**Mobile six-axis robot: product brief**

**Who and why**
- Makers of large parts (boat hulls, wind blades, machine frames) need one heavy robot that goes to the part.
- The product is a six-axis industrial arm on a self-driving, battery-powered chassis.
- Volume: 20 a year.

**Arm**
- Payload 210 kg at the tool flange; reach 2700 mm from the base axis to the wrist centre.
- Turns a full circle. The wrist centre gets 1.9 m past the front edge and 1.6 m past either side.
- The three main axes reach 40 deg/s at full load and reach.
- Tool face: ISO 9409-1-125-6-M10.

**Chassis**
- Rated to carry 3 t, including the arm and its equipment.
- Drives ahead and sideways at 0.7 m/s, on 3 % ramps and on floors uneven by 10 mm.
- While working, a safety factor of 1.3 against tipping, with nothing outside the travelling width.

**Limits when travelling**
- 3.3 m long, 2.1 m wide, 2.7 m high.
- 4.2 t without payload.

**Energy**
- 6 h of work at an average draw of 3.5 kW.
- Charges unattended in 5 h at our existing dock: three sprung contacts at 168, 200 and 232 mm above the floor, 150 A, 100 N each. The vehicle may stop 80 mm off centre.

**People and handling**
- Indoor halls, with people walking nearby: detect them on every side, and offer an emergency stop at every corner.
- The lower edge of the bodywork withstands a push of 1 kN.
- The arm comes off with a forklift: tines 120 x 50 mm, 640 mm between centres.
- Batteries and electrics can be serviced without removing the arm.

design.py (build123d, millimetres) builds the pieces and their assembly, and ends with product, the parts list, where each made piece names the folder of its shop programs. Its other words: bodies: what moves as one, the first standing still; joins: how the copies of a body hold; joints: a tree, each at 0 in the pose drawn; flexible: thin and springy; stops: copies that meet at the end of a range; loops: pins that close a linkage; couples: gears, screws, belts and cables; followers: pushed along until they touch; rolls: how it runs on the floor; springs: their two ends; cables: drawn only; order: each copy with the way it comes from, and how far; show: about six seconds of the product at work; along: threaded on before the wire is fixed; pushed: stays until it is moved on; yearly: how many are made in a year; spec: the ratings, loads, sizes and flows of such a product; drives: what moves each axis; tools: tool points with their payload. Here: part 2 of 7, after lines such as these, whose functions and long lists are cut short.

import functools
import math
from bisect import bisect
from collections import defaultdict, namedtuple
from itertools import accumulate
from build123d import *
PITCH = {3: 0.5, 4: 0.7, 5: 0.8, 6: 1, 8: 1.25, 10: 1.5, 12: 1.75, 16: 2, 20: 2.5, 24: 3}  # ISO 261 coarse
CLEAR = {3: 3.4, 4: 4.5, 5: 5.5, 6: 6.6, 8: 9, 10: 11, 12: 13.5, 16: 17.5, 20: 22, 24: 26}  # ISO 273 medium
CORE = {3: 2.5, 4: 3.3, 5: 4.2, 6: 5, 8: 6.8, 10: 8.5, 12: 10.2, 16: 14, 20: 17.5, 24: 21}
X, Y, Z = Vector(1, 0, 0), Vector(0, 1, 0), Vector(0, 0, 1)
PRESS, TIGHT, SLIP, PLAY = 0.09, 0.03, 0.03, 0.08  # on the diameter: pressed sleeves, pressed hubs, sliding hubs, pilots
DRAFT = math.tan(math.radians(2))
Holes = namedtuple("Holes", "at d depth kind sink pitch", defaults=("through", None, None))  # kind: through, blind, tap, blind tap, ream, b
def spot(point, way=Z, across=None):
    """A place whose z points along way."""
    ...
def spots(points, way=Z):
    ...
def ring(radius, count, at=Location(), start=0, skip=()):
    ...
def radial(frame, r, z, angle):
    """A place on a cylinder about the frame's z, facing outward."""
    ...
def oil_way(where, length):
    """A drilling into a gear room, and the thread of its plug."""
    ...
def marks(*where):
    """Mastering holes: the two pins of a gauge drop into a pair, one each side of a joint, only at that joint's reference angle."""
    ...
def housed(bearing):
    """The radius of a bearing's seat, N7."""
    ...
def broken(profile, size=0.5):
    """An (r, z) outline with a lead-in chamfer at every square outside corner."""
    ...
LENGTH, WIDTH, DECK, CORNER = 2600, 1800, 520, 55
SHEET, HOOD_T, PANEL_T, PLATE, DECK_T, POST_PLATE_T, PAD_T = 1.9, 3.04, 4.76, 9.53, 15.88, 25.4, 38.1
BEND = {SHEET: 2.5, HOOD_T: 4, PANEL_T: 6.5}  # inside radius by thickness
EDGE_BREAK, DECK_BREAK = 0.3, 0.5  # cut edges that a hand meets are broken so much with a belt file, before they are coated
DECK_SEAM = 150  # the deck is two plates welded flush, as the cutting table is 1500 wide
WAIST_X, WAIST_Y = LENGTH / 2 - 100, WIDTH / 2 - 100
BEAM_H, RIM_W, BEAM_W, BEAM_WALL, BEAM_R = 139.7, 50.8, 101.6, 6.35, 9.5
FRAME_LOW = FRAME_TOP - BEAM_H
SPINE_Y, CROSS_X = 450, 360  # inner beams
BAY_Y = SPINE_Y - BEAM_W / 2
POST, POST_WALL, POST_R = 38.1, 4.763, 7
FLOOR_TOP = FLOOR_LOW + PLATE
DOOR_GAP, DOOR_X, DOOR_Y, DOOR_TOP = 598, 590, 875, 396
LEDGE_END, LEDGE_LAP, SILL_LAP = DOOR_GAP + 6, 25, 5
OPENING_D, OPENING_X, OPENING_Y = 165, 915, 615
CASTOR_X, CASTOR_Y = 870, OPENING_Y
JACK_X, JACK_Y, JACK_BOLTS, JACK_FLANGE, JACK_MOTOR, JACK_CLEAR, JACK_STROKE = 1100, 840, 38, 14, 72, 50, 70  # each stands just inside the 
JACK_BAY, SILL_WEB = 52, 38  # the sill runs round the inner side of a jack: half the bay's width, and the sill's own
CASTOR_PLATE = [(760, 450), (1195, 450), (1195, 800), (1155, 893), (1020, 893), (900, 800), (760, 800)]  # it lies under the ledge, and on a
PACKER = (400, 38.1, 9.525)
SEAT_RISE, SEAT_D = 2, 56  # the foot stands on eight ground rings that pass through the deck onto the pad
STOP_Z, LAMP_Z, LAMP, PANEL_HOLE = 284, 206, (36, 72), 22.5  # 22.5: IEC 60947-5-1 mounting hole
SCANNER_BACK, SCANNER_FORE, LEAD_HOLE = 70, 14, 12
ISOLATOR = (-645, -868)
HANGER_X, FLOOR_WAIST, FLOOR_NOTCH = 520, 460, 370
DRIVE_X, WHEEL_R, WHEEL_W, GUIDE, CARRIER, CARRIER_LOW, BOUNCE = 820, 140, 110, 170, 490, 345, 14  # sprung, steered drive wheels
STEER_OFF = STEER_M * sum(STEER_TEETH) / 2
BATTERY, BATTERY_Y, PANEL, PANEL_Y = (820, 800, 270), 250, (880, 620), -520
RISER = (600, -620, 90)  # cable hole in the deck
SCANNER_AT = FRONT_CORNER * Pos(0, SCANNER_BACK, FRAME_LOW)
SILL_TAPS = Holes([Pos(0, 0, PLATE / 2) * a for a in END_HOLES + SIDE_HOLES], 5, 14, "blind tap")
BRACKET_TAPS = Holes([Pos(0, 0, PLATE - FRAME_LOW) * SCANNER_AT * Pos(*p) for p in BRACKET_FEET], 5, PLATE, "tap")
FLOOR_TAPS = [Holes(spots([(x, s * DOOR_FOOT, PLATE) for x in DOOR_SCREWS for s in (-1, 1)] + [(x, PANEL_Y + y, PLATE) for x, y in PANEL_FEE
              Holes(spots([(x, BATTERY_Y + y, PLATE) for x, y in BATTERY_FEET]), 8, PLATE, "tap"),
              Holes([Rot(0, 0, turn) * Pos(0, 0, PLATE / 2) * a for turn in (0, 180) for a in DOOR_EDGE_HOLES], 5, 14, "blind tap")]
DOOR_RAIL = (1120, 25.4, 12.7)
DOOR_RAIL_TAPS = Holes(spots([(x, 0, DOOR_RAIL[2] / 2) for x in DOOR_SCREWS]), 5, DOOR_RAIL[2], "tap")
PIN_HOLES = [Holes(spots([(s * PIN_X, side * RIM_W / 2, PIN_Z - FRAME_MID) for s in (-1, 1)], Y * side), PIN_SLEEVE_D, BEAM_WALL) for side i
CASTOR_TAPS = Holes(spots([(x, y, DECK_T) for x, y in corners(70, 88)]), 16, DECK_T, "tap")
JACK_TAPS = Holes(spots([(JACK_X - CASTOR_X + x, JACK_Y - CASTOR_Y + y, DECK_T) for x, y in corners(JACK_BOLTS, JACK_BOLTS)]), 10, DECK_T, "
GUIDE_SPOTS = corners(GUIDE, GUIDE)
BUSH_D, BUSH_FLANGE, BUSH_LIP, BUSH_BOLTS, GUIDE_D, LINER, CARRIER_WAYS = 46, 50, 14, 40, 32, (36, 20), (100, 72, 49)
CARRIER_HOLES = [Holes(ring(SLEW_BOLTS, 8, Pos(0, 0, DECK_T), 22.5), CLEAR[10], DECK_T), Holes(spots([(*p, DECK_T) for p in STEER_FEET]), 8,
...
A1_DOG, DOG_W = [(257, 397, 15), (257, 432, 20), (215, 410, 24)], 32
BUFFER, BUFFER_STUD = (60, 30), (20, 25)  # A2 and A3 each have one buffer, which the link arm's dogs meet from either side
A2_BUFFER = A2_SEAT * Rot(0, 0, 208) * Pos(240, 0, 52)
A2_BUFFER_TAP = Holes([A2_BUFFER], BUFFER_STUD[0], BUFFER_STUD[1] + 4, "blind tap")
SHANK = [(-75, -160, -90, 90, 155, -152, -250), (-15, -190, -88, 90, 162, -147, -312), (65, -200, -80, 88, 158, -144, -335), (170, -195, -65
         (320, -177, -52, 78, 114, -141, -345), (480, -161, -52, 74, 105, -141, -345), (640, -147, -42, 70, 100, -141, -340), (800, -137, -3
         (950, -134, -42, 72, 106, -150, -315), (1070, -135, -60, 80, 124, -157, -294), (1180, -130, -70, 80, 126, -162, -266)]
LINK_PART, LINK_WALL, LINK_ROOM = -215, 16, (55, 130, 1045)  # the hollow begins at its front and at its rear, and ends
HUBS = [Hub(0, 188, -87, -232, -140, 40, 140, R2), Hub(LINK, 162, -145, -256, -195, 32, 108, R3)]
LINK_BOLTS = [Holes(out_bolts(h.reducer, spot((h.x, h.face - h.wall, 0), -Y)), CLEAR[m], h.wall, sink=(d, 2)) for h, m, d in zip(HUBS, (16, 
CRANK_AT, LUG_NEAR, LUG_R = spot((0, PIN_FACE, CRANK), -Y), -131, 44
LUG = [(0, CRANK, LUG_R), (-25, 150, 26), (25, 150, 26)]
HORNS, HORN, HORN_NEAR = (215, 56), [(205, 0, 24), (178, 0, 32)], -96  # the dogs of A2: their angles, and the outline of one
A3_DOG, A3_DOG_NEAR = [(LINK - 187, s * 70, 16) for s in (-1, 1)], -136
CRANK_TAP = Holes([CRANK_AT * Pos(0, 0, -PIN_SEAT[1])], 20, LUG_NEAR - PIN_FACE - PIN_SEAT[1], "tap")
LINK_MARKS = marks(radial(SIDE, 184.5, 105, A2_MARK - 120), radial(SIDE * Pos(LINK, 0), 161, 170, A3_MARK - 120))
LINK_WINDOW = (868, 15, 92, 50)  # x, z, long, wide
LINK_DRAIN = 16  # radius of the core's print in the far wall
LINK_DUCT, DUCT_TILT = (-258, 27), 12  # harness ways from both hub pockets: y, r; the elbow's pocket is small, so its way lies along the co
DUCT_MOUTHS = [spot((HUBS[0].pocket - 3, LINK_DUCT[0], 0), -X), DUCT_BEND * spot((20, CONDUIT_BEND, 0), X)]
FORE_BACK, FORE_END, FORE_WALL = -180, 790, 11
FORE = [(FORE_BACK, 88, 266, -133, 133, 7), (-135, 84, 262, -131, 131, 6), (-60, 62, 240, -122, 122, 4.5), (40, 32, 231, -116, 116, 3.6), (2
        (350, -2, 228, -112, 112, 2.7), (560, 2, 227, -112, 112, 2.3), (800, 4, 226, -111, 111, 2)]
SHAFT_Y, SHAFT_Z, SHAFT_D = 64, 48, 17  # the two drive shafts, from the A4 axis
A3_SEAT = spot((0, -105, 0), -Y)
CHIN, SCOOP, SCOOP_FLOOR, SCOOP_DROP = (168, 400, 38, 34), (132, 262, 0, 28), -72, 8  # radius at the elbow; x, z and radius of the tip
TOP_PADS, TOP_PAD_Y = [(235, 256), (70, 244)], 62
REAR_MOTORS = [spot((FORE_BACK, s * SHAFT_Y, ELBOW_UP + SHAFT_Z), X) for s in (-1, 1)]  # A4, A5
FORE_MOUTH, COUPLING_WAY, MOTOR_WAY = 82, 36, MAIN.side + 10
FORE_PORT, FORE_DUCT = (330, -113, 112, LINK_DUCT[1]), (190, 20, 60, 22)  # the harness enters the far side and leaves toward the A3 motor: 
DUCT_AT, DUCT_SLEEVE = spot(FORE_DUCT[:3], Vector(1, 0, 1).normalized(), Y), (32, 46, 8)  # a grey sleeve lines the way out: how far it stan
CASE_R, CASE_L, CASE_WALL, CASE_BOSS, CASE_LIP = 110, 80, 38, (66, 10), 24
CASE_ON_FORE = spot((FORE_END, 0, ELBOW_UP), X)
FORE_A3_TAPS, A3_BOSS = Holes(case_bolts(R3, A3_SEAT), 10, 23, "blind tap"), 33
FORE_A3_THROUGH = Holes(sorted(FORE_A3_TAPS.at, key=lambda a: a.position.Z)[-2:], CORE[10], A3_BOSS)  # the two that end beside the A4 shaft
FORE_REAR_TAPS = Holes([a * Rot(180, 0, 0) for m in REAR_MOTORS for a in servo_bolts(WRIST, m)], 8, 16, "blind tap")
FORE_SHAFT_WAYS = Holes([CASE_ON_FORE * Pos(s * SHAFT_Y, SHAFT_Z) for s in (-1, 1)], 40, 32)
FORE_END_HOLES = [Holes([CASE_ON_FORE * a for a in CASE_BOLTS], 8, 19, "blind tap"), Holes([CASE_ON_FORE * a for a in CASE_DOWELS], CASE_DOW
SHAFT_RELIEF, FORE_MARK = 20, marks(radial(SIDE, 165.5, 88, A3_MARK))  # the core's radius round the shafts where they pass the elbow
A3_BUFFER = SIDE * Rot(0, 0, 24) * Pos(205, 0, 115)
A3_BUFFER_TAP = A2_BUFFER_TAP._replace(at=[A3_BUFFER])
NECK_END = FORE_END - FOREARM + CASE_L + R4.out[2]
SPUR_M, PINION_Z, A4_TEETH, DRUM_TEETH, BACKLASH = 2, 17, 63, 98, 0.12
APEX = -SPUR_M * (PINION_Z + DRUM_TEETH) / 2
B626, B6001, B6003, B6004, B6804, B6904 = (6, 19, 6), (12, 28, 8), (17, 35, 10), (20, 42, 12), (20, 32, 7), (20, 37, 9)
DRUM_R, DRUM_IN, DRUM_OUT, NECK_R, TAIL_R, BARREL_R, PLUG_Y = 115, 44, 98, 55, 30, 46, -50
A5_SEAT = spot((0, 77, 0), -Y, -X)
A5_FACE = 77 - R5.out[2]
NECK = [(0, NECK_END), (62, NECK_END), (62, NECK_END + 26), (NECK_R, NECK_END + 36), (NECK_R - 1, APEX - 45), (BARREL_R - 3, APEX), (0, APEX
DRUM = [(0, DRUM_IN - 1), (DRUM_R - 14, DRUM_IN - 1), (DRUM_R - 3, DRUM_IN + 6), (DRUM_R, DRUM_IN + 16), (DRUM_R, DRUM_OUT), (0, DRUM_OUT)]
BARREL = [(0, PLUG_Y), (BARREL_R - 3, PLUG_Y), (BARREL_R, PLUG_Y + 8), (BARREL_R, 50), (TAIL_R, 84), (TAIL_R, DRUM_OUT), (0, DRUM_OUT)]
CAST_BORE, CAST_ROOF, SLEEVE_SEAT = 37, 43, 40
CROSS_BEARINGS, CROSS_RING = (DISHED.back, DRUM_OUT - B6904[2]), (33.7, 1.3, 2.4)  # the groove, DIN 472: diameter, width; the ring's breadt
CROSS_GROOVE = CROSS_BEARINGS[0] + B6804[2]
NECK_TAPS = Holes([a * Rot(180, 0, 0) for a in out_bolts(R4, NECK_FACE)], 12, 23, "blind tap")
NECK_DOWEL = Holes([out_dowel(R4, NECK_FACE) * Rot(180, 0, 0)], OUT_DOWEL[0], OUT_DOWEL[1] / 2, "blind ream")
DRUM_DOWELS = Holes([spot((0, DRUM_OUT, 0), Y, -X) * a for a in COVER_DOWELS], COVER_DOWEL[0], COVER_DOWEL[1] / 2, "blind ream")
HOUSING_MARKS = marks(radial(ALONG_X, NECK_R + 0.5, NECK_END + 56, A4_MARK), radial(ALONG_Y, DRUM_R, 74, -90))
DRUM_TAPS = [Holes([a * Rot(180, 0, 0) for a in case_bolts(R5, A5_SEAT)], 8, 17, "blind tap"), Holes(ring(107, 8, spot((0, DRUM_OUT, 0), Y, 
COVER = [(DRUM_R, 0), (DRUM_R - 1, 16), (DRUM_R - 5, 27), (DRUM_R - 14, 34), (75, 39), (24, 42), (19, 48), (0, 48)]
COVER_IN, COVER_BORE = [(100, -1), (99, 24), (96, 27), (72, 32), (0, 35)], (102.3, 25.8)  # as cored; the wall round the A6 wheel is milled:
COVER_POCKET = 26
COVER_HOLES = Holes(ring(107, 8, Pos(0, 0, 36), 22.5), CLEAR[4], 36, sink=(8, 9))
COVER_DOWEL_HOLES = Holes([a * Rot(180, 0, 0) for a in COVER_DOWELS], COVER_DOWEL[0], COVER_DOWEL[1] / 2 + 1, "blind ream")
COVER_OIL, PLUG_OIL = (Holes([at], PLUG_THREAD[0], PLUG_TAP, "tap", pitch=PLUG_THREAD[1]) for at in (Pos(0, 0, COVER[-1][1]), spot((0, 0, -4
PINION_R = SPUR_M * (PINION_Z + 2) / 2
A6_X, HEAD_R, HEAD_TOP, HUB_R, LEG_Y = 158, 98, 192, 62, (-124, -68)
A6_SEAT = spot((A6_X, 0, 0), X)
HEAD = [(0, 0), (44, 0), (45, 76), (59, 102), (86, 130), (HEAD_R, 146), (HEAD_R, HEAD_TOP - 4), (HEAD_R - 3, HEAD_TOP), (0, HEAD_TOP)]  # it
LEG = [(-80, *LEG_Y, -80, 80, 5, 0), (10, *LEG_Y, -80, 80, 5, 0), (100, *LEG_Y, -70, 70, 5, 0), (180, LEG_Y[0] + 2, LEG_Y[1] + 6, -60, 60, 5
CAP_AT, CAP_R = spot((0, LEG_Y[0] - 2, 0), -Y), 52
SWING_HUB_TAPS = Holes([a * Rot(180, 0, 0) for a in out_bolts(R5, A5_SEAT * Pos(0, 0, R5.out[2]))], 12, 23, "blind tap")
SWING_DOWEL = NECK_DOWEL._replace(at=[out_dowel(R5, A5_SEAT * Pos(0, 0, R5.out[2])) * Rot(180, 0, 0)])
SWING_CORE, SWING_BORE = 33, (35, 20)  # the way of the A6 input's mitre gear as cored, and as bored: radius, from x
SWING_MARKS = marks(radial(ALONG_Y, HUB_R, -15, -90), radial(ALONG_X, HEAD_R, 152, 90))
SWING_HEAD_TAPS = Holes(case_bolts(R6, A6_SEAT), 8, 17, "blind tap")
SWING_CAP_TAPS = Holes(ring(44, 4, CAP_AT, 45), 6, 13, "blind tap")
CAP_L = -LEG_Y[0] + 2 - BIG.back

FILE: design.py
CAP = broken([(0, 6), (CAP_R, 6), (CAP_R, 0), (SOCKET_R - 0.02, 0), (SOCKET_R - 0.02, -30), (24, -42), (24, -CAP_L), (housed(B6003), -CAP_L), (housed(B6003), B6003[2] - CAP_L), (14.5, B6003[2] - CAP_L), (14.5, 22 - CAP_L), (0, 22 - CAP_L)])
CAP_HOLES = Holes(ring(44, 4, Pos(0, 0, 6), 45), CLEAR[6], 6)
CAP_OIL = oil_way([Pos(0, 0, 6)], CAP_L - 16)
FLANGE_T, TOOL_CIRCLE = FLANGE - A6_X - R6.out[2], 125
TOOL_FLANGE = broken([(25, 0), (80, 0), (80, FLANGE_T), (40, FLANGE_T), (40, FLANGE_T - 8), (25, FLANGE_T - 8)], 1)  # ISO 9409-1-125-6-M10
FLANGE_HOLES = [Holes(out_bolts(R6, Pos(0, 0, FLANGE_T)), CLEAR[10], FLANGE_T, sink=(17, 11)), Holes(ring(TOOL_CIRCLE / 2, 6, Pos(0, 0, FLANGE_T), 15), 10, FLANGE_T, "tap"),
                Holes(ring(TOOL_CIRCLE / 2, 1, Pos(0, 0, FLANGE_T), 45), 10, FLANGE_T, "ream")]
FLANGE_MARK = marks(radial(Location(), 80, FLANGE_T / 2, 90))

# Balancer, z from its pivot to the crank pin. Oil on the rod side drives 0.59 l into 1.74 l of nitrogen, with 0.26 l of oil in reserve: 86 to 130 bar (153 on a quick stroke), 19 to 29 kN,
# up to 6400 N m about A2. That leaves the A2 drive 4750 N m at most, laden or empty. At 115 deg/s 61 l/min pass a way of 19 bore at 3.6 m/s
# If it is overfilled, a relief valve on the cylinder spills the surplus at 180 bar (195 at full flow), below the accumulator's 210, and shuts again
CRANK_XZ = (SHOULDER[0] + CRANK * math.sin(math.radians(A2)), SHOULDER[1] + CRANK * math.cos(math.radians(A2)))
SPAN = math.dist(PIVOT, CRANK_XZ)
BALANCER_AT = BASE * spot((PIVOT[0], BALANCER_Y, PIVOT[1]), Vector(CRANK_XZ[0] - PIVOT[0], 0, CRANK_XZ[1] - PIVOT[1]).normalized(), Y)
EYE_R, EYE_L, EYE_NECK, STUD, EYE_CUP = 35, 76, 22, 30, (PIN_D2, 52, 22)  # two HK4522-RS in each eye, their seals outward and grease between them
EYE_BORE, CUP_FREE = EYE_CUP[1] / 2 - 0.012, 0.03  # the radius of the cups' seat, N6; a drawn cup is oversize until it is pressed in
CYL_D, CYL_WALL, CYL_Z, ROD_D, ROD_L = 107.95, 22.225, (EYE_L + 10, 450), 34.925, 345
CYL_IN, MOUTH, GLAND_IN, GLAND_T, GLAND_SPIGOT, GLAND_BOLTS = 32, (36, 40), 17.7, 24, 16, 45  # the tube is honed; its mouth is wider, so that no seal meets the port: radius, depth
BAND, STUD_SEAT, ROD_PILOT = 1.55, (12.65, 5), 3  # guide bands; the O-ring's seat in the piston: radius, depth
CYLINDER = [(CYL_IN, CYL_Z[0]), (CYL_D / 2, CYL_Z[0]), (CYL_D / 2, CYL_Z[1]), (MOUTH[0] + 1, CYL_Z[1]), (MOUTH[0], CYL_Z[1] - 2.5), (MOUTH[0], CYL_Z[1] - MOUTH[1]), (CYL_IN, CYL_Z[1] - MOUTH[1] - 8)]
END_CAP = broken([(0, EYE_L - STUD), (12, EYE_L - STUD), (12, EYE_L), (CYL_D / 2, EYE_L), (CYL_D / 2, CYL_Z[0]), (CYL_IN - 0.1, CYL_Z[0]), (CYL_IN - 0.1, CYL_Z[0] + 10), (0, CYL_Z[0] + 10)], 1.5)
GLAND = broken([(GLAND_IN, -GLAND_SPIGOT), (MOUTH[0] - PLAY / 2, -GLAND_SPIGOT), (MOUTH[0] - PLAY / 2, 0), (CYL_D / 2, 0), (CYL_D / 2, GLAND_T), (GLAND_IN, GLAND_T)], 0.8)
GLAND_HOLES, CYLINDER_TAPS = Holes(ring(GLAND_BOLTS, 8, Pos(0, 0, GLAND_T), 22.5), CLEAR[8], GLAND_T, sink=(14, 8.5)), Holes(ring(GLAND_BOLTS, 8, Pos(0, 0, CYL_Z[1]), 22.5), 8, 17, "blind tap")
PISTON_L, PISTON_R = 34, CYL_IN - 0.3
PISTON_SEAT = PISTON_L - ROD_PILOT
PISTON = broken([(12, 0), (PISTON_R, 0), (PISTON_R, PISTON_L), (ROD_D / 2 + SLIP, PISTON_L), (ROD_D / 2 + SLIP, PISTON_SEAT), (STUD_SEAT[0], PISTON_SEAT), (STUD_SEAT[0], PISTON_SEAT - STUD_SEAT[1]), (12, PISTON_SEAT - STUD_SEAT[1])], 0.8)
PISTON_HOLES = Holes([a * Rot(180, 0, 0) for a in ring(21, 2)], 6, 7, "blind")  # for a pin spanner; the rod is held by its eye
RELIEF = (9.8, 5)  # thread relief, DIN 76: radius, width
# Grooves: radius, from, to
PISTON_GROOVE, PISTON_BANDS = (CYL_IN - 5.5, 13, 21), [(CYL_IN - BAND - SLIP, z, z + 6.5) for z in (3, 24.5)]
ROD_BAND, ROD_GROOVE, WIPER_GROOVE, SPIGOT_GROOVE = (ROD_D / 2 + BAND + SLIP, -12, -2), (ROD_D / 2 + 4, 3, 10), (ROD_D / 2 + 4, 16, 21), (MOUTH[0] - 2.9, -11, -6)
ROD = broken([(0, -STUD), (12, -STUD), (12, 0), (ROD_D / 2, 0), (ROD_D / 2, ROD_L), (12, ROD_L), (12, ROD_L + STUD), (0, ROD_L + STUD)], 1.5)
OIL_THREAD, OIL_BORE, ELBOW_H, ELBOW_L = (27, 2), 19, 76, 40
# Two bosses are welded on, for the oil pipe and the relief valve. Each has the port ISO 6149-1 M27x2: a cone of 29.4 x 3.1 at 15 degrees for the O-ring, and more than 19 of thread
BOSS_D, BOSS_H, PORT_CONE, PORT_STUD, PORT_RING = 40, 24, (29.4, 3.1, 15), (18.5, 24, 4), (23.6, 2.9)  # a fitting's stud, ISO 6149-2: length, neck's diameter and length; its O-ring
CONE_FOOT = PORT_CONE[0] / 2 - PORT_CONE[1] * math.tan(math.radians(PORT_CONE[2]))
PORT = [(PORT_CONE[0] / 2, 0), (CONE_FOOT, -PORT_CONE[1]), (OIL_THREAD[0] / 2, OIL_THREAD[0] / 2 - CONE_FOOT - PORT_CONE[1])]
PORT_BOSS = broken([*PORT, (OIL_THREAD[0] / 2, -BOSS_H), (BOSS_D / 2 - 0.1, -BOSS_H), (BOSS_D / 2 - 0.1, 0)])
FITTING_STUD = [(0, -PORT_STUD[0]), (OIL_THREAD[0] / 2, -PORT_STUD[0]), (OIL_THREAD[0] / 2, -PORT_STUD[2] - 1.5), (PORT_STUD[1] / 2, -PORT_STUD[2]), (PORT_STUD[1] / 2, 0)]
OIL_PORTS = Holes([spot(way * CYL_D / 2 + Z * (CYL_Z[1] - 30), way) for way in (Y, -X)], OIL_BORE, 21, sink=(BOSS_D, 4))
VENT = Holes([spot((0, -CYL_D / 2, CYL_Z[0] + 14), -Y)], 6, CYL_WALL + 0.5, "tap")
ELBOW_AT, RELIEF_AT = (a * Pos(0, 0, BOSS_H - OIL_PORTS.sink[1]) for a in OIL_PORTS.at)
ELBOW_OUT, TEST_POINT = spot((0, ELBOW_L, ELBOW_H), Y), spot((-18, 0, ELBOW_H), -X)
EYE_TAP, EYE_GREASE = Holes([spot((0, 0, EYE_L))], 24, STUD + 3, "blind tap"), Holes([spot((0, EYE_R, 0), Y)], 6, EYE_R - EYE_CUP[1] / 2 + 0.5, "tap")
# A pin's collar is drawn onto its casting by an M20 screw: 160 kN keep that face shut up to 2100 N m, and the balancer bends it with 1100
PIN_TIP, PIN_COLLAR, PIN_R = EYE_W + 8.4, (33, 7.8), PIN_D2 / 2 - 0.005
PIVOT_PIN = broken([(CLEAR[20] / 2, 1 - PIN_SEAT[1]), ((PIN_SEAT[0] - SLIP) / 2, 1 - PIN_SEAT[1]), ((PIN_SEAT[0] - SLIP) / 2, 0), (PIN_COLLAR[0], 0), PIN_COLLAR, (PIN_R, PIN_COLLAR[1]), (PIN_R, PIN_TIP), (CLEAR[20] / 2, PIN_TIP)], 0.8)
PIN_WASHER = broken([(CLEAR[12] / 2, 0), (31, 0), (31, 6), (CLEAR[12] / 2, 6)])
ACCUMULATOR, ACCUMULATOR_Z, STRAPS = (-614, -214, 48), 672, (-380, -440)
GAUGES, HOSE_X, BRIDGE = (-535, -572), sum(STRAPS) / 2, 10  # the filling valve stands on a bridge between the straps, and has no way into the accumulator


# ---------------------------------------------------------------- features
def outline(points):
    """A flat face through (x, y) corners."""
    return Face(Wire.make_polygon([Vector(*p) for p in points]))


def turn(profile, at=Location(), mode=Mode.ADD):
    """Revolves an (r, z) outline about the z axis of at."""
    revolve(outline([(r, 0, z) for r, z in profile]).moved(at), Axis(at.position, Plane(at).z_dir), mode=mode)


def disc(r, z0, z1, at=Location(), mode=Mode.ADD, inner=0, top=None):
    turn([(inner, z0), (r, z0), (r if top is None else top, z1), (inner, z1)], at, mode)


def bore(r, z0, z1, at=Location(), lead=0):
    """A bore from z0 to its mouth at z1, with a lead-in chamfer."""
    back = math.copysign(lead, z0 - z1)
    turn([(0, z0), (r, z0), *([(r, z1 + back), (r + lead, z1)] if lead else [(r, z1)]), (0, z1)], at, Mode.SUBTRACT)


def block(xs, ys, zs, at=Location(), mode=Mode.ADD):
    with Locations(at * Pos(sum(xs) / 2, sum(ys) / 2, sum(zs) / 2)):
        Box(abs(xs[1] - xs[0]), abs(ys[1] - ys[0]), abs(zs[1] - zs[0]), mode=mode)


def hole_depths(h):
    """How deep the full diameter and the drill's shoulder reach."""
    return h.depth, h.depth + {"blind tap": 2 * PITCH.get(h.d, 0), "blind ream": 2}.get(h.kind, 0)


def drill(*patterns):
    for h in patterns:
        full, drilled = hole_depths(h)
        r = {"blind tap": CORE.get(h.d, 0), "blind ream": h.d - 0.2}.get(h.kind, h.d) / 2
        mouth = [(h.sink[0] / 2, 0), (h.sink[0] / 2, -h.sink[1]), (h.d / 2, -h.sink[1])] if h.sink else [(h.d / 2, 0)]
        end = [(r, -full), (r, -drilled), (0, -drilled - 0.6 * r)] if drilled > full else [(0, -full - 0.6 * r * (h.kind in ("blind", "mark")))]
        with Locations(*h.at):
            add(Solid.revolve(outline([(u, 0, v) for u, v in [(0, 0), *mouth, (h.d / 2, -full), *end]]), 360, Axis.Z), mode=Mode.SUBTRACT)


def blend(part, radius, *points):
    """Fillets the run of inside corners that lies nearest each point."""
    def inside(edge):
        normals = [f.normal_at(edge @ 0.5) for f in part.faces() if any(edge.is_same(e) for e in f.edges())]
        return len(normals) == 2 and normals[0].get_angle(normals[1]) > 12 and part.is_inside(edge @ 0.5 + (normals[0] - normals[1]).normalized() / 2)

    edges = part.edges().filter_by(inside)
    runs = [Wire.combine(edges, 1e-3).sort_by_distance(q)[0] for q in points]
    fillet([e for e in edges if any(run.distance_to(e @ 0.5) < 1e-3 for run in runs)], radius)


def hull(*circles):
    """The face round circles (x, y, r), given anticlockwise."""
    touch = []
    for (x, y, r), (u, v, s) in zip(circles, circles[1:] + circles[:1]):
        a = math.atan2(v - y, u - x) - math.acos((r - s) / math.hypot(u - x, v - y))
        touch.append((a, Vector(x + r * math.cos(a), y + r * math.sin(a)), Vector(u + s * math.cos(a), v + s * math.sin(a))))
    edges = []
    for (x, y, r), (a, _, p), (b, q, end) in zip(circles, touch[-1:] + touch, touch):
        mid = a + (b - a) % math.tau / 2
        edges += [Edge.make_three_point_arc(p, (x + r * math.cos(mid), y + r * math.sin(mid)), q), Edge.make_line(q, end)]
    return Face(Wire(edges))


def drafted(circles, z0, z1, at=Location(), lean=DRAFT):
    """A hull that narrows from z0 to z1."""
    less = lean * abs(z1 - z0)
    return Solid.make_loft([hull(*[(x, y, r - d) for x, y, r in circles]).outer_wire().moved(at * Pos(0, 0, z)) for z, d in ((z0, 0), (z1, less))], True)


def flange(a, b, out, up, t, leg, angle=90):
    """Bends a leg up from the edge a to b of a sheet that lies from there to t along up."""
    r, w = BEND[t], math.radians(angle)
    arc = lambda radius, f: Vector(a) + up * (t + r) + (out * math.sin(w * f) - up * math.cos(w * f)) * radius
    run = (out * math.cos(w) + up * math.sin(w)) * leg
    edges = [Edge.make_three_point_arc(*[arc(q, f) for f in (0, 0.5, 1)]) for q in (r, r + t)]
    edges += [Edge.make_line(p, q) for p, q in ((arc(r, 0), arc(r + t, 0)), (arc(r, 1), arc(r, 1) + run), (arc(r, 1) + run, arc(r + t, 1) + run), (arc(r + t, 1) + run, arc(r + t, 1)))]
    extrude(Face(Wire.combine(edges)[0]), (Vector(b) - Vector(a)).length, dir=(Vector(b) - Vector(a)).normalized())


def deburr(part, t, size, seam=None):
    """Breaks both rims of the cuts in a sheet t thick; small holes, and a welded seam at that x, stay square. Size 0 leaves the piece as cut."""
    across = lambda e: abs(e.length - t) < 1e-6
    rims = [e for f in part.faces() if any(map(across, f.edges())) for e in f.edges() if not across(e) and not (e.is_closed and e.radius < 12)]
    if size:
        chamfer([e for e in rims if seam is None or abs(e.center().X - seam) > 1e-6], size)


def window(size, at, depth, radius=3):
    """A rounded opening, from the face at inward."""
    with BuildSketch() as s:
        RectangleRounded(*size, radius)
    extrude(s.sketch.moved(at), -depth, mode=Mode.SUBTRACT)


def teeth(module, count, backlash=BACKLASH):
    """An involute spur gear's section, 20 degrees, with a tooth on +x."""
    pitch, alpha = module * count / 2, math.radians(20)
    base, tip, root = pitch * math.cos(alpha), pitch + module, pitch - 1.25 * module
    inv = lambda r: math.tan(a := math.acos(min(base / r, 1))) - a
    half = lambda r: (math.pi * module / 2 - backlash) / (2 * pitch) + inv(pitch) - inv(r)
    start, edges = max(base, root + 0.3 * module), []
    flank = [(root, half(start) + (0.25 if count > 25 else 0.08) * module / root), *[(r, half(r)) for r in (start, (start + tip) / 2, tip)]]
    for k in range(count):
        at = lambda r, a, k=k: Vector(r * math.cos(a + math.tau * k / count), r * math.sin(a + math.tau * k / count))
        up, down = [at(r, -a) for r, a in flank], [at(r, a) for r, a in flank[::-1]]
        edges += [Edge.make_line(*up[:2]), Edge.make_three_point_arc(*up[1:]), Edge.make_line(up[3], down[0]), Edge.make_three_point_arc(*down[:3]), Edge.make_line(*down[2:]),
                  Edge.make_line(down[3], at(root, math.tau / count - flank[0][1]))]
    return Face(Wire(edges))


def flat_bore(d, flat, z0, z1):
    """A D-shaped bore, its flat on +x."""
    with BuildSketch(Plane.XY.offset(z0)) as s:
        Circle(d / 2)
        with Locations((flat + d, 0)):
            Rectangle(2 * d, 2 * d, mode=Mode.SUBTRACT)
    extrude(s.sketch, z1 - z0, mode=Mode.SUBTRACT)


def mill_flat(flat, z0, z1):
    block((flat, flat + 5), (-15, 15), (z0, z1), mode=Mode.SUBTRACT)


# ---------------------------------------------------------------- flowing bodies
def section(x, y0, y1, z0, z1, n, mid, slope, side):
    """The outline across X at x: y0 to y1 wide at height mid, z0 to z1 high. n: 2 an ellipse, 3 full, 6 nearly square; (above, below) if they differ. Both halves lean in from mid by slope, the draft."""
    y, half, edges = (y0 + y1) / 2, (y1 - y0) / 2, []
    for high, power in zip((z1 - mid, z0 - mid), n if isinstance(n, tuple) else (n, n)):
        if abs(high) < 1e-6:
            edges.append(Edge.make_line((x, y1, mid), (x, y0, mid)))
            continue
        lean = min(slope * abs(high), 0.6 * half)
        turns = [k * math.pi / 400 for k in range(401)]
        rise = [abs(math.sin(t)) ** (2 / power) if 0 < k < 400 else 0 for k, t in enumerate(turns)]
        fine = [Vector(x, y + (half - lean * r) * math.copysign(abs(math.cos(t)) ** (2 / power), math.cos(t)), mid + high * r) for t, r in zip(turns, rise)]
        run = [0, *accumulate((b - a).length for a, b in zip(fine, fine[1:]))]
        spots = [(bisect(run, s := run[-1] * k / 12) - 1, s) for k in range(1, 12)]
        points = [fine[0], *(fine[i] + (fine[i + 1] - fine[i]) * ((s - run[i]) / (run[i + 1] - run[i])) for i, s in spots), fine[-1]]
        ways = [Vector(0, -lean, way * high).normalized() * (run[-1] / 12) for way in (1, -1)]
        edges.append(Edge.make_spline(points, ways, parameters=list(range(13)), scale=False))
    return Wire([edges[side < 0], Edge.make_line((x, y0, mid), (x, y1, mid))] if side else edges)


def rounded(s, depth, how):
    """Rows that close the end s over depth: a "dome", a barrel about "y" or "z" (which narrows at its tip, for draft), or "flat" with an edge of that radius."""
    x, y0, y1, z0, z1, n, mid = s
    y, out = (y0 + y1) / 2, []
    for f in (0.12, 0.2, 0.3, 0.4, 0.5, 0.6, 0.7, 0.8, 0.87, 0.93, 0.97, 0.99, 1):
        fy, fz = {"dome": (f, f), "y": (1, f), "z": (f, 1 - (1 - f) ** 4 * 1.3), "flat": (1, 1)}[how]
        edge = abs(depth) * (1 - f) * (how == "flat")
        out.append((x + depth * (1 - math.sqrt(1 - f * f)), y + (y0 - y) * fy + edge, y + (y1 - y) * fy - edge, mid + (z0 - mid) * fz + edge, mid + (z1 - mid) * fz - edge, n, mid))
    return out


def even(rows):
    """Rows at even steps, on curves that pass through the given ones and never overshoot them: a loft through uneven sections bulges."""
    flat = [(*r[:5], *(r[5] if isinstance(r[5], tuple) else (r[5], r[5])), r[6]) for r in rows]
    steps = [math.hypot(b[0] - a[0], max(abs(v - u) for u, v in zip(a[1:5], b[1:5]))) for a, b in zip(flat, flat[1:])]
    rates = [[(v - u) / h for u, v in zip(a, b)] for a, b, h in zip(flat, flat[1:], steps)]
    slopes = [rates[0], *([2 * p * q / (p + q) if p * q > 0 else 0 for p, q in zip(a, b)] for a, b in zip(rates, rates[1:])), rates[-1]]
    out, count = [], min(max(round(sum(steps) / 15), 20), 40)
    for i in range(count):
        s, k = i * sum(steps) / (count - 1), 0
        while k < len(steps) - 1 and s > steps[k]:
            s, k = s - steps[k], k + 1
        t, h = s / steps[k], steps[k]
        r = [(1 + 2 * t) * (1 - t) ** 2 * a + t * (1 - t) ** 2 * h * p + t * t * (3 - 2 * t) * b + t * t * (t - 1) * h * q for a, b, p, q in zip(flat[k], flat[k + 1], slopes[k], slopes[k + 1])]
        out.append((*r[:5], (r[5], r[6]), r[7]))
    return out


def laid(rows, wall, start, end, past):
    rows = [(*r[:5], r[5] if len(r) > 5 else 2.5, r[6] if len(r) > 6 else (r[3] + r[4]) / 2) for r in rows]
    if wall:
        slope = lambda k, i: (rows[min(k + 1, len(rows) - 1)][i] - rows[max(k - 1, 0)][i]) / (rows[min(k + 1, len(rows) - 1)][0] - rows[max(k - 1, 0)][0])
        rows = [(r[0], *(r[i] + wall * math.hypot(1, slope(k, i)) * (1 if i % 2 else -1) for i in range(1, 5)), *r[5:]) for k, r in enumerate(rows)]
    for way, how in ((1, start), (-1, end)):
        first, rest = (rows[0], rows[1:]) if way > 0 else (rows[-1], rows[-2::-1])
        first = (first[0] + way * (wall if how else -past * bool(wall)), *first[1:])
        rows = ((rounded(first, way * max(how[0] - wall, 1), how[1]) if how else [first]) + rest)[::way]
    return even(rows)


def body(rows, wall=0.0, start=None, end=None, side=0, past=1.0, draft=1.5, at=Plane.XY):
    """A smooth solid along X through rows (x, y0, y1, z0, z1, n, mid); n and mid may be left off; mid = z0 (a flat bottom) is for solid bodies with square or dome ends only.
    start, end: (depth, "dome", "y", "z" or "flat") closes that end inside the first or last x, round or with an edge radius, and the next row lies further in than depth; None cuts it square and leaves it open.
    With wall: the room inside, which runs past an open end. side: 1 or -1 gives only what lies above or below mid; a room then reaches 1 past it, so that a half shell is the one less the other. at: where X, Y and Z lie."""
    rows = [(*r[:6], r[6] - side * bool(wall)) for r in laid(rows, wall, start, end, past)]
    near = [(rows[max(k - 1, 0)], rows[min(k + 1, len(rows) - 1)]) for k in range(len(rows))]
    steep = [min(math.hypot(1, max(abs(b[1] - a[1]), abs(b[2] - a[2])) / (b[0] - a[0])), 4) for a, b in near]
    return Solid.make_loft([at * section(*r, math.tan(math.radians(draft)) * s, side) for r, s in zip(rows, steep)])


def sideways(rows, wall=0.0, **ends):
    """A body through rows (x, z0, z1, y0, y1, n) that parts at y = 0 and draws along y."""
    return body([(x, -z1, -z0, y0, y1, n, 0) for x, z0, z1, y0, y1, n in rows], wall, at=Plane((0, 0, 0), X, Y), draft=2, **ends)


# ---------------------------------------------------------------- castings: each is a skin less a room, then machined


def flare(curve, *closing):
    """A half section: a smooth curve of (r, z), closed by straight lines."""
    points = [Vector(r, 0, z) for r, z in (curve[-1], *closing, curve[0])]
    return Face(Wire([Edge.make_spline([Vector(r, 0, z) for r, z in curve]), *[Edge.make_line(p, q) for p, q in zip(points, points[1:])]]))


def foot_skin(stock=0):
    with BuildPart() as p:
        with BuildSketch(Plane.XY.offset(-stock)):
            Circle(FOOT_R + DRAFT * stock)
            Rectangle(FOOT + 2 * DRAFT * stock, FOOT + 2 * DRAFT * stock, mode=Mode.INTERSECT)
        extrude(amount=FOOT_T + stock, taper=2)
        revolve(flare(FLARE, (0, FOOT_H), (0, FOOT_T)), Axis.Z)
    return p.part


def foot_room():
    with BuildPart() as p:
        revolve(flare(FLARE_IN, (FLARE_IN[-1][0], FOOT_H + 1), (0, FOOT_H + 1), (0, -1)), Axis.Z)
    return p.part


def foot_port():
    return Solid.make_cylinder(FOOT_PORT[1], FOOT_H, Plane((FOOT_PORT[0], 0, 0)))


def make_foot():
    with BuildPart() as p:
        add(foot_skin())
        add([foot_room(), foot_port()], mode=Mode.SUBTRACT)
        bore(R1.pilot[0], FOOT_H - R1.pilot[1] - 2, FOOT_H, lead=1)
        drill(*FOOT_HOLES)
    return p.part


@functools.cache
def column_skin():
    with BuildPart() as p:
        add(sideways(COLUMN, **COLUMN_ENDS))
        add(drafted(HUB_ROOM, 110, -4, A2_SEAT), mode=Mode.SUBTRACT)
        disc(R2.flange[0] + 3, -8, 0, A2_SEAT, top=R2.flange[0] + 2)
        turn([(0, COLUMN_LOW), (R1.flange[0], COLUMN_LOW), (R1.flange[0], 406), (R1.flange[0] - 4, 414), (R1.flange[0] - 16, 421), (150, 432), (0, 436)])
        turn([(0, PIN_FACE), (62, PIN_FACE), (59, PIN_FACE + 95), (PIVOT_R, 0), (0, 0)], PIVOT_AT)
        add(drafted([(*GAUGE_BOSS, 24), (GAUGE_BOSS[0] - 70, GAUGE_BOSS[1] + 4, 30)], 0, -70, SIDE))
        add(drafted([(*GAUGE_BOSS, 24), (GAUGE_BOSS[0] - 70, GAUGE_BOSS[1] + 4, 30)], 0, 30, SIDE))
        blend(p.part, 5, (GAUGE_BOSS[0] + 20, 20, GAUGE_BOSS[1] + 15))
        for way in (1, -1):
            add(drafted(A1_DOG, 0, way * DOG_W / 2, SIDE))
        disc(BUFFER[0] / 2 + 3, 0, 45, A2_BUFFER, Mode.SUBTRACT, top=BUFFER[0] / 2 + 5)
        disc(BUFFER[0] / 2 + 2.5, -57, 0, A2_BUFFER, top=BUFFER[0] / 2 + 0.5)
        for x, z in SIDE_PADS:
            disc(19, -28, 0, spot((x, SIDE_PAD_Y, z), Y), top=13)
        add(drafted(TAIL_PAD, 0, -TAIL_PAD_Y, SIDE))
    return p.part


def column_openings():
    """The window round the shoulder motor, the well of the A1 motor, the reducer's mouth and the harness exit."""
    with BuildSketch() as well:
        RectangleRounded(*WELL[1:], 20)
    return [drafted([(*SHOULDER, WINDOW_R), WINDOW_TIP], -240, -60, SIDE),
            Solid.extrude(well.face().moved(Pos(WELL[0], 0, COLUMN_FLOOR)), Z * 290),
            Solid.make_cylinder(R2.pilot[0] - 3, 70, Plane(A2_SEAT * Pos(0, 0, -60))),
            Solid.make_cylinder(HOSE_WAY, 85, Plane(HOSE_AT * Pos(0, 0, -80)))]


def motor_pad(stock):
    with BuildSketch() as s:
        RectangleRounded(SEAT_PAD, SEAT_PAD, 14)
    return Solid.extrude(s.face().moved(Pos(-A1_OFF, 0, COLUMN_FLOOR - 1)), Z * (MOTOR_SEAT + stock - COLUMN_FLOOR + 1))


@functools.cache
def column_room(stock=0):
    with BuildPart() as p:
        add(sideways(COLUMN, COLUMN_WALL, **COLUMN_ENDS))
        disc(250, -45, 120, A2_SEAT, Mode.SUBTRACT)
        disc(BUFFER[0] / 2 + 14, -55, 60, A2_BUFFER, Mode.SUBTRACT)
        block((-240, 300), (-250, 250), (380, COLUMN_FLOOR), mode=Mode.SUBTRACT)
        for x, z in SIDE_PADS:
            disc(16, -32, 0, spot((x, SIDE_PAD_Y, z), Y), Mode.SUBTRACT)
        add(column_openings())
        block((-240, WELL_STEP[0]), (-250, 250), (380, WELL_STEP[1]), mode=Mode.SUBTRACT)
        add(motor_pad(stock), mode=Mode.SUBTRACT)
        disc(GEAR_ROOM[0], COLUMN_LOW - 20, COLUMN_SEAT + GEAR_ROOM[1])
        block((0, SUMP[0]), (-SUMP[1] / 2, SUMP[1] / 2), (0, SUMP[2]), Pos(0, 0, COLUMN_SEAT + BATH_FLOOR) * Rot(0, 0, DRAIN))
        disc(PIVOT_R - 10, -110, -PIN_SEAT[1] - PIN_FLOOR, PIVOT_AT)
        for x, r in ((0, TUBE_WAY), (-A1_OFF, PINION_WAY)):
            disc(r, COLUMN_SEAT + BATH_FLOOR, MOTOR_SEAT + 10, Pos(x, 0))
    return p.part

def make_column():
    with BuildPart() as p:
        add(column_skin())
        add(column_room(), mode=Mode.SUBTRACT)
        bore(R1.out[0], COLUMN_SEAT, COLUMN_LOW, lead=1)
        disc(BATH_GROOVE[0], COLUMN_SEAT, COLUMN_SEAT + BATH_GROOVE[2], mode=Mode.SUBTRACT, inner=BATH_GROOVE[0] - BATH_GROOVE[1])
        bore(MAIN.pilot / 2, 6, 0, A1_MOTOR, 0.5)
        bore(R2.pilot[0], -46, 0, A2_SEAT, 1)
        bore(PIN_SEAT[0] / 2, -PIN_SEAT[1], 0, PIVOT_AT, 1)
        bore(TUBE_SEAL[0] / 2, COLUMN_SEAT + GEAR_ROOM[1] + TUBE_SEAL[1], COLUMN_SEAT + GEAR_ROOM[1], lead=0.5)
        drill(COLUMN_A1_TAPS, COLUMN_MOTOR_TAPS, COLUMN_A2_TAPS, COLUMN_PAD_TAPS, TAIL_TAPS, NOSE_TAPS, COLUMN_PIN_TAP, A2_BUFFER_TAP, HOLDER_TAP, COLUMN_MARKS, *COLUMN_OIL)
    return p.part


def shank_section(x, front, crease, rear_crease, rear, near, far, wall=0):
    """The link arm's section: a flat near face, two slopes to the parting, and a drafted back with round corners."""
    points = [(front + wall, LINK_PART), (crease + wall / 2, near - wall), (rear_crease - wall / 2, near - wall), (rear - wall, LINK_PART), (rear - 7 - wall, far + wall), (front + 7 + wall, far + wall)]
    with BuildSketch() as s:
        Polygon(*[(y, z) for z, y in points], align=None)
        fillet([v for v in s.vertices() if v.X > LINK_PART + 1], 26 - wall / 2)
        fillet([v for v in s.vertices() if v.X < LINK_PART - 1], min(46, 0.55 * (LINK_PART - far)) - wall / 2)
    return s.face().outer_wire().moved(spot((x, 0, 0), X))


@functools.cache
def link_skin():
    with BuildPart() as p:
        add(Solid.make_loft([shank_section(*row) for row in SHANK]))
        for h in HUBS:
            lean, part, mouth = DRAFT * (h.near - LINK_PART), -LINK_PART, h.reducer.body[0] + 4
            turn([(0, -h.face - 3), (mouth, -h.face - 3), (mouth + 2, -h.near), (h.r - lean - 2, -h.near), (h.r - lean, 3 - h.near), (h.r, part), (h.r - 2, -h.far - 8), (h.r - 10, -h.far), (0, -h.far)], SIDE * Pos(h.x, 0))
        add(drafted(LUG, -PIN_FACE, -LUG_NEAR, SIDE))
        add(drafted(A3_DOG, 195, -A3_DOG_NEAR, SIDE))
        for angle in HORNS:
            for y in (HORN_NEAR, LINK_PART - 8):
                add(drafted(HORN, -LINK_PART, -y, SIDE * Rot(0, 0, angle)))
        for h in HUBS:
            mouth = h.reducer.body[0] + 4
            disc(mouth + 2, -h.near, -h.face - 3, SIDE * Pos(h.x, 0), Mode.SUBTRACT, top=mouth)
    return p.part


@functools.cache
def link_room():
    with BuildPart() as p:
        add(Solid.make_loft([shank_section(*row, LINK_WALL) for row in SHANK[1:-1]]))
        block(LINK_ROOM[::2], (-400, 0), (-250, 250), mode=Mode.INTERSECT)
        block((0, LINK_ROOM[1]), (-400, 0), (0, 250), mode=Mode.SUBTRACT)
        for h in HUBS:
            disc(h.pocket + LINK_WALL + 1, 100, 360, SIDE * Pos(h.x, 0), Mode.SUBTRACT, top=h.pocket + LINK_WALL + 7)
            disc(h.reducer.body[0] + 6 + LINK_WALL, 100, LINK_WALL - h.face - 3, SIDE * Pos(h.x, 0), Mode.SUBTRACT)  # a full wall round the reducer's mouth
            disc(h.pocket, h.wall - h.face, 360, SIDE * Pos(h.x, 0), top=h.pocket + 6)
            disc(SPIGOT[0] - 4, -h.face - 1, 300, SIDE * Pos(h.x, 0))
        for at in DUCT_MOUTHS:
            disc(LINK_DUCT[1], -52, 20, at)
        x, z, long, wide = LINK_WINDOW
        add(drafted([(x - (long - wide) / 2, z, wide / 2), (x + (long - wide) / 2, z, wide / 2)], 190, 130, SIDE))
        disc(LINK_DRAIN, 280, 360, SIDE * Pos(x, z))
    return p.part


def make_link_arm():
    with BuildPart() as p:
        add(link_skin())
        add(link_room(), mode=Mode.SUBTRACT)
        for h in HUBS:
            bore(h.reducer.out[0] + 4, -h.face, -h.near, SIDE * Pos(h.x, 0))
            bore(SPIGOT[0], h.wall - h.face + 1, -h.face, SIDE * Pos(h.x, 0), 1)
        bore(PIN_SEAT[0] / 2, -PIN_SEAT[1], 0, CRANK_AT, 1)
        drill(*LINK_BOLTS, CRANK_TAP, LINK_MARKS)
    return p.part


@functools.cache
def forearm_skin():
    chin, seat = [(0, 0, CHIN[0]), CHIN[1:]], -A3_SEAT.position.Y
    with BuildPart() as p:
        add(sideways(FORE))
        add(drafted(chin, 0.0, seat - 4, SIDE))
        add(drafted(chin, 0.0, -12, SIDE))
        disc(R3.flange[0] + 9, -4, 40, A3_SEAT, Mode.SUBTRACT, top=R3.flange[0] + 11)
        disc(R3.flange[0] - 2, -6, 0, A3_SEAT, top=R3.flange[0] - 3)
        for x, top in TOP_PADS:
            for way in (1, -1):
                add(drafted([(x, top - 22, 22), (x, top - 40, 26)], 0, way * TOP_PAD_Y, SIDE))
        blend(p.part, 8, *[(x + 24, 0, top - 25) for x, top in TOP_PADS])
        disc(BUFFER[0] / 2 + 2, -20, 0, A3_BUFFER, top=BUFFER[0] / 2 + 1)
        disc(2 * CASE_R, 0, CASE_L, CASE_ON_FORE, Mode.SUBTRACT)
    return p.part


def forearm_scoop(grow=0, reach=150):
    return drafted([(0, -SCOOP_DROP, SCOOP[0] + SCOOP_DROP + 5 + grow), (*SCOOP[1:3], SCOOP[3] + 5 + grow)], -reach, grow - SCOOP_FLOOR, SIDE, 5 / (reach - SCOOP_FLOOR))


@functools.cache
def forearm_room():
    with BuildPart() as p:
        add(sideways(FORE, FORE_WALL))
        block((FORE_BACK + 28, FORE_END - 30), (-200, 200), (-100, 300), mode=Mode.INTERSECT)
        add(forearm_scoop(FORE_WALL), mode=Mode.SUBTRACT)
        turn([(0, -A3_BOSS), (R3.flange[0] - 4, -A3_BOSS), (R3.flange[0] + 22, -14), (R3.flange[0] + 22, 30), (0, 30)], A3_SEAT, Mode.SUBTRACT)
        for s in (-1, 1):
            disc(SHAFT_RELIEF, FORE_BACK + 35, 170, ALONG_X * Pos(s * SHAFT_Y, ELBOW_UP + SHAFT_Z))
        disc(22, -45, 0, A3_BUFFER, Mode.SUBTRACT)
        add(forearm_scoop())
        disc(SCOOP[0] - 2, -R3.pilot[1] - 4, 10, A3_SEAT)
        with BuildSketch(A3_SEAT):
            RectangleRounded(MOTOR_WAY, MOTOR_WAY, 20)
        extrude(amount=-40)
        disc(FORE_DUCT[3], -40, 60, DUCT_AT)
        disc(FORE_PORT[3], -30, 5, spot(FORE_PORT[:3], -Y))
        disc(FORE_MOUTH, -40, 10, CASE_ON_FORE)
        for at in REAR_MOTORS:
            disc(COUPLING_WAY, -10, 40, at)
    return p.part


def make_forearm():
    with BuildPart() as p:
        add(forearm_skin())
        add(forearm_room(), mode=Mode.SUBTRACT)
        bore(R3.pilot[0], -R3.pilot[1] - 2, 0, A3_SEAT, 1)
        for at in REAR_MOTORS:
            bore(WRIST.pilot / 2, 5, 0, at, 0.5)
        drill(FORE_A3_THROUGH, FORE_A3_TAPS, FORE_REAR_TAPS, FORE_SHAFT_WAYS, *FORE_END_HOLES, A3_BUFFER_TAP, FORE_MARK)
    return p.part


CROSS_AT = spot((APEX, 0, 0), Y, -X)


def housing_skin():
    with BuildPart() as p:
        turn(DRUM, ALONG_Y)
        extrude(outline([(0, DRUM_IN, 0), *[(0, y, z) for y, z in ((DRUM_IN + 3, 130), (0, 130), (0, -130), (DRUM_IN + 3, -130))]]), 130, both=True, mode=Mode.SUBTRACT)  # draft
        turn(NECK, ALONG_X)
        turn(BARREL, CROSS_AT)
        blend(p.part, 5, (APEX, DRUM_OUT - 20, TAIL_R + 3))
        blend(p.part, 12, (NECK[3][1], 0, NECK_R))
    return p.part


def housing_room():
    with BuildPart() as p:
        turn([(0, NECK_END - 10), (SOCKET_R - 2, NECK_END - 10), (SOCKET_R - 2, NECK_END + SLEEVE_SEAT - 6), (CAST_BORE + 1, NECK_END + SLEEVE_SEAT), (CAST_BORE + 1, APEX - 40), (CAST_BORE - 2, APEX - 10), (0, APEX - 10)], ALONG_X)
        turn([(0, PLUG_Y - 10), (SOCKET_R - 2, PLUG_Y - 10), (SOCKET_R - 2, PLUG_Y + 11), (CAST_BORE, PLUG_Y + 14), (CAST_BORE, 35), (22, CAST_ROOF), (0, CAST_ROOF)], CROSS_AT)
        disc(R5.body[0] - 3, DRUM_IN - 10, DRUM_OUT + 10, ALONG_Y)
    return p.part


def make_wrist_housing():
    with BuildPart() as p:
        add(housing_skin())
        add(housing_room(), mode=Mode.SUBTRACT)
        bore(SOCKET_R, NECK_END + SLEEVE_SEAT, NECK_END, ALONG_X, 0.5)
        bore(BARREL_R - 2, PLUG_Y, PLUG_Y - 6, CROSS_AT)
        bore(SOCKET_R, PLUG_Y + 13, PLUG_Y, CROSS_AT, 0.5)
        bore(R5.flange[0] + 0.5, 0, A5_SEAT.position.Y - DRUM_OUT, A5_SEAT)
        bore(R5.body[0], R5.body[1] + 1, 0, A5_SEAT, 0.5)
        bore(CROSS_RING[0] / 2, CROSS_GROOVE, CROSS_GROOVE + CROSS_RING[1], CROSS_AT)
        bore(housed(B6904), CROSS_BEARINGS[1], DRUM_OUT, CROSS_AT, 0.3)
        bore(housed(B6804), 0, DRUM_OUT, CROSS_AT)
        drill(NECK_TAPS, NECK_DOWEL, *DRUM_TAPS, DRUM_DOWELS, HOUSING_MARKS)
    return p.part


def cover_skin():
    with BuildPart() as p:
        turn([(0, 0), *COVER])
        turn([(0, 0), (TAIL_R, 0), (TAIL_R - 1, 20), (TAIL_R - 5, 32), (TAIL_R - 13, 38), (0, 39)], Pos(-APEX, 0))
        blend(p.part, 5, (-APEX, TAIL_R, 10))
        blend(p.part, 12, (0, *COVER[5]))
    return p.part


def cover_room():
    with BuildPart() as p:
        turn([(0, -1), *COVER_IN])
        disc(PINION_R + 1, -1, COVER_POCKET - 2, Pos(-APEX, 0), top=PINION_R)
    return p.part


def make_wrist_cover():
    with BuildPart() as p:
        add(cover_skin())
        add(cover_room(), mode=Mode.SUBTRACT)
        bore(*COVER_BORE, 0)
        bore(PINION_R + 3, COVER_POCKET, 0, Pos(-APEX, 0))
        bore(housed(B626), COVER_POCKET + B626[2], COVER_POCKET, Pos(-APEX, 0), 0.3)
        bore(7, COVER_POCKET + B626[2] + 1, COVER_POCKET, Pos(-APEX, 0))  # clears the inner ring
        drill(COVER_HOLES, COVER_DOWEL_HOLES, COVER_OIL)
    return p.part


@functools.cache
def swing_skin():
    with BuildPart() as p:
        turn(HEAD, ALONG_X)
        extrude(outline([(-10, A5_FACE - 2), (DRUM_R - 12, A5_FACE + 0.5), (DRUM_R + 4, A5_FACE + 7), (DRUM_R + 5, 120), (-10, 120)]), HEAD_R, both=True, taper=-2, mode=Mode.SUBTRACT)  # clears the drum
        disc(HUB_R, LEG_Y[1] - 20, A5_FACE, ALONG_Y)
        add(body(LEG, start=(80, "y"), end=(30, "y"), draft=2))
        disc(CAP_R + 3, -20, 0, CAP_AT)
    return p.part


def swing_room():
    with BuildPart() as p:
        low = A6_X - R6.pilot[1]
        turn([(0, LEG_Y[0] - 12), (SOCKET_R - 2, LEG_Y[0] - 12), (SOCKET_R - 2, LEG_Y[0] + 30), (CAST_BORE + 1, LEG_Y[0] + 36), (CAST_BORE + 1, A5_FACE - 12), (SOCKET_R - 2, A5_FACE - 9), (SOCKET_R - 2, A5_FACE + 10), (0, A5_FACE + 10)], ALONG_Y)
        turn([(0, 2), (SWING_CORE, 2), (SWING_CORE, low + 3), (R6.pilot[0] - 3, low + 3), (R6.pilot[0] - 3, A6_X + 3),
              (R6.flange[0] - 2, A6_X + 3), (R6.flange[0] - 2, HEAD_TOP + 10), (0, HEAD_TOP + 10)], ALONG_X)
    return p.part


def make_swing_housing():
    with BuildPart() as p:
        add(swing_skin())
        add(swing_room(), mode=Mode.SUBTRACT)
        bore(R6.flange[0] + 1, 0, HEAD_TOP - A6_X, A6_SEAT)
        bore(R6.pilot[0], -R6.pilot[1], 0, A6_SEAT, 0.5)
        bore(SOCKET_R, -R6.pilot[1] - SLEEVE_SEAT - 4, -R6.pilot[1], A6_SEAT, 0.5)
        bore(SOCKET_R, -38, 0, CAP_AT, 0.5)
        bore(SOCKET_R, A5_FACE - 8, A5_FACE, ALONG_Y, 0.5)
        bore(*SWING_BORE, A6_X, ALONG_X)
        drill(SWING_HUB_TAPS, SWING_DOWEL, SWING_HEAD_TAPS, SWING_CAP_TAPS, SWING_MARKS)
    return p.part


# ---------------------------------------------------------------- frame
def tube(length, wide, high, wall, radius, holes=(), mitred=False):
    """Box section along x."""
    with BuildPart() as p:
        with BuildSketch(Plane.YZ):
            RectangleRounded(wide, high, radius)
            RectangleRounded(wide - 2 * wall, high - 2 * wall, radius - wall, mode=Mode.SUBTRACT)
        extrude(amount=length / 2 + wide * mitred, both=True)
        if mitred:
            for s in (-1, 1):
                split(bisect_by=Plane((s * length / 2, 0, 0), z_dir=(-s, -1, 0)))
        drill(*holes)
    return p.part


SIDE_BEAM, END_BEAM, SPINE, CROSS_BEAM = 2 * WAIST_X - RIM_W, 2 * WAIST_Y - RIM_W, 2 * (WAIST_X - RIM_W), 2 * BAY_Y
SKIRT_POST, HANGER = FRAME_LOW - PLATE - FLOOR_TOP, FRAME_LOW - FLOOR_TOP
SPINE_PORTS = Holes(spots([(x, -BEAM_W / 2, 0) for x in (-640, 640)], -Y), 25, BEAM_W)  # vents for the welds


def make_side_beam():
    return tube(SIDE_BEAM, RIM_W, BEAM_H, BEAM_WALL, BEAM_R, PIN_HOLES, True)


def make_end_beam():
    return tube(END_BEAM, RIM_W, BEAM_H, BEAM_WALL, BEAM_R, mitred=True)


def make_spine():
    return tube(SPINE, BEAM_W, BEAM_H, BEAM_WALL, BEAM_R, [SPINE_PORTS])


def make_cross_beam():
    return tube(CROSS_BEAM, BEAM_W, BEAM_H, BEAM_WALL, BEAM_R)


def make_skirt_post():
    return tube(SKIRT_POST, POST, POST, POST_WALL, POST_R)


def make_hanger():
    return tube(HANGER, POST, POST, POST_WALL, POST_R)


def house_tube(name):
    return tube(TUBES[name][0], POST, POST, POST_WALL, POST_R, TUBES[name][1])


def make_corner_post():
    return house_tube("corner_post")


def make_front_rail():
    return house_tube("front_rail")


def make_rear_rail():
    return house_tube("rear_rail")


def make_side_rail():
    return house_tube("side_rail")


def make_mullion():
    return house_tube("mullion")


def make_door_rail():
    with BuildPart() as p:
        Box(*DOOR_RAIL)
        drill(DOOR_RAIL_TAPS)
    return p.part


def cut_round(d, points):
    with Locations(*[Vector(*p) for p in points]):
        Circle(d / 2, mode=Mode.SUBTRACT)


def make_front_deck(edge=DECK_BREAK):
    x, y = -LENGTH / 2, WIDTH / 2
    with BuildPart() as p:
        with BuildSketch():
            Polygon((DECK_SEAM, -y), (DECK_SEAM, y), (x + CORNER, y), (x, y - CORNER), (x, CORNER - y), (x + CORNER, -y), align=None)
            cut_round(OPENING_D, [(-OPENING_X, s * OPENING_Y) for s in (-1, 1)])
            cut_round(SEAT_D + 4, [(ON_DECK * a).position for a in FOOT_BOLTS])
        extrude(amount=DECK_T)
        deburr(p.part, DECK_T, edge, DECK_SEAM)
        drill(DECK_DOWELS, DECK_EARTH_TAP)
    return p.part


def make_rear_deck(edge=DECK_BREAK):
    with BuildPart() as p:
        with BuildSketch():
            with Locations((DECK_SEAM, 0)):
                Rectangle(LENGTH / 2 - DECK_SEAM, WIDTH, align=(Align.MIN, Align.CENTER))
            cut_round(RISER[2], [RISER[:2]])
        extrude(amount=DECK_T)
        deburr(p.part, DECK_T, edge, DECK_SEAM)
        drill(*REAR_DECK_TAPS)
    return p.part


def make_arm_pad():
    with BuildPart() as p:
        with BuildSketch():
            with Locations((RIM_W - WAIST_X, 0)):
                Rectangle(WAIST_X - RIM_W - CROSS_X - BEAM_W / 2, 2 * BAY_Y, align=(Align.MIN, Align.CENTER))
            cut_round(PAD_WAY, [(-DRIVE_X, 0)])
        extrude(amount=PAD_T)
        drill(*PAD_HOLES)
    return p.part


def make_post_plate():
    with BuildPart() as p:
        with BuildSketch():
            Rectangle(CARRIER, 2 * BAY_Y)
            cut_round(PAD_WAY, [(0, 0)])
        extrude(amount=POST_PLATE_T)
        drill(POST_PLATE_TAPS)
    return p.part


def make_castor_plate():
    with BuildPart() as p:
        with BuildSketch() as s:
            Polygon(*[(x - CASTOR_X, y - CASTOR_Y) for x, y in CASTOR_PLATE], align=None)
            fillet(s.vertices(), 15)
        extrude(amount=DECK_T)
        drill(CASTOR_TAPS, JACK_TAPS)
    return p.part


def make_castor_packer():
    with BuildPart() as p:
        Box(*PACKER)
    return p.part


def skirt_plate(lap, scanner=False, isolator=False, jacks=False, edge=0):
    """The U-shaped plate behind the top or the bottom of the skirts at one end."""
    x, y, u, v, c = SHEET - LENGTH / 2, WIDTH / 2 - SHEET, lap - WAIST_X, WAIST_Y - lap, CORNER - 0.5
    half = [(-LEDGE_END, v), (-LEDGE_END, y), (x + c, y), (x, y - c)]
    with BuildPart() as p:
        with BuildSketch() as s:
            Polygon((u, v), *half, *[(a, -b) for a, b in half[::-1]], (u, -v), align=None)
            fillet([w for w in s.vertices() if abs(w.X - u) < 0.1], 15)
            if scanner:
                cut_round(LEAD_HOLE, [tuple(SCANNER_AT.position)[:2]])
            if isolator:
                cut_round(PANEL_HOLE, [ISOLATOR])
            if jacks:
                with Locations(*[(-JACK_X, k * (JACK_Y - JACK_BAY)) for k in (-1, 1)]):
                    RectangleRounded(2 * (JACK_BAY + SILL_WEB + 10), 2 * SILL_WEB, 15)
                with Locations(*[(-JACK_X, k * (JACK_Y + JACK_BAY)) for k in (-1, 1)]):
                    RectangleRounded(2 * JACK_BAY, 4 * JACK_BAY, 6, mode=Mode.SUBTRACT)
        extrude(amount=PLATE)
        deburr(p.part, PLATE, edge)
        drill(SILL_TAPS, *[BRACKET_TAPS] * scanner)
    return p.part


def make_front_ledge():
    return skirt_plate(LEDGE_LAP, True, True)


def make_rear_ledge():
    return skirt_plate(LEDGE_LAP, True)


def make_sill(edge=EDGE_BREAK):
    return skirt_plate(SILL_LAP, jacks=True, edge=edge)


def make_floor_plate(edge=EDGE_BREAK):
    quarter = [(FLOOR_WAIST, FLOOR_NOTCH), (LEDGE_END, FLOOR_NOTCH + 30), (LEDGE_END, DOOR_Y - 3), (DOOR_GAP - 4, DOOR_Y - 3), (DOOR_GAP - 4, WIDTH / 2)]
    half = quarter + [(-x, y) for x, y in quarter[::-1]]
    with BuildPart() as p:
        with BuildSketch():
            Polygon(*half, *[(-x, -y) for x, y in half], align=None)
            with Locations((0, PANEL_Y)):
                RectangleRounded(PANEL[0] - 60, PANEL[1] - 70, 20, mode=Mode.SUBTRACT)
            with Locations((0, BATTERY_Y)):
                RectangleRounded(BATTERY[0] - 220, BATTERY[1] - 220, 40, mode=Mode.SUBTRACT)
        extrude(amount=PLATE)
        deburr(p.part, PLATE, edge)
        drill(*FLOOR_TAPS)
    return p.part


def make_carrier():
    with BuildPart() as p:
        with BuildSketch():
            RectangleRounded(CARRIER, CARRIER, 50)
            cut_round(CARRIER_WAYS[0], [(0, 0)])
            cut_round(CARRIER_WAYS[1], [(0, -STEER_OFF)])
            cut_round(CARRIER_WAYS[2], GUIDE_SPOTS)
        extrude(amount=DECK_T)
        drill(*CARRIER_HOLES)
    return p.part


def make_electrical_panel(edge=EDGE_BREAK):
    with BuildPart() as p:
        with BuildSketch():
            RectangleRounded(*PANEL, 10)
        extrude(amount=PANEL_T)
        deburr(p.part, PANEL_T, edge)
        drill(*PANEL_HOLES)
    return p.part


def make_lamp_board():
    with BuildPart() as p:
        with BuildSketch():
            Rectangle(*BOARD)
            cut_round(3.2, BOARD_HOLES)
        extrude(amount=BOARD_T)
    return p.part
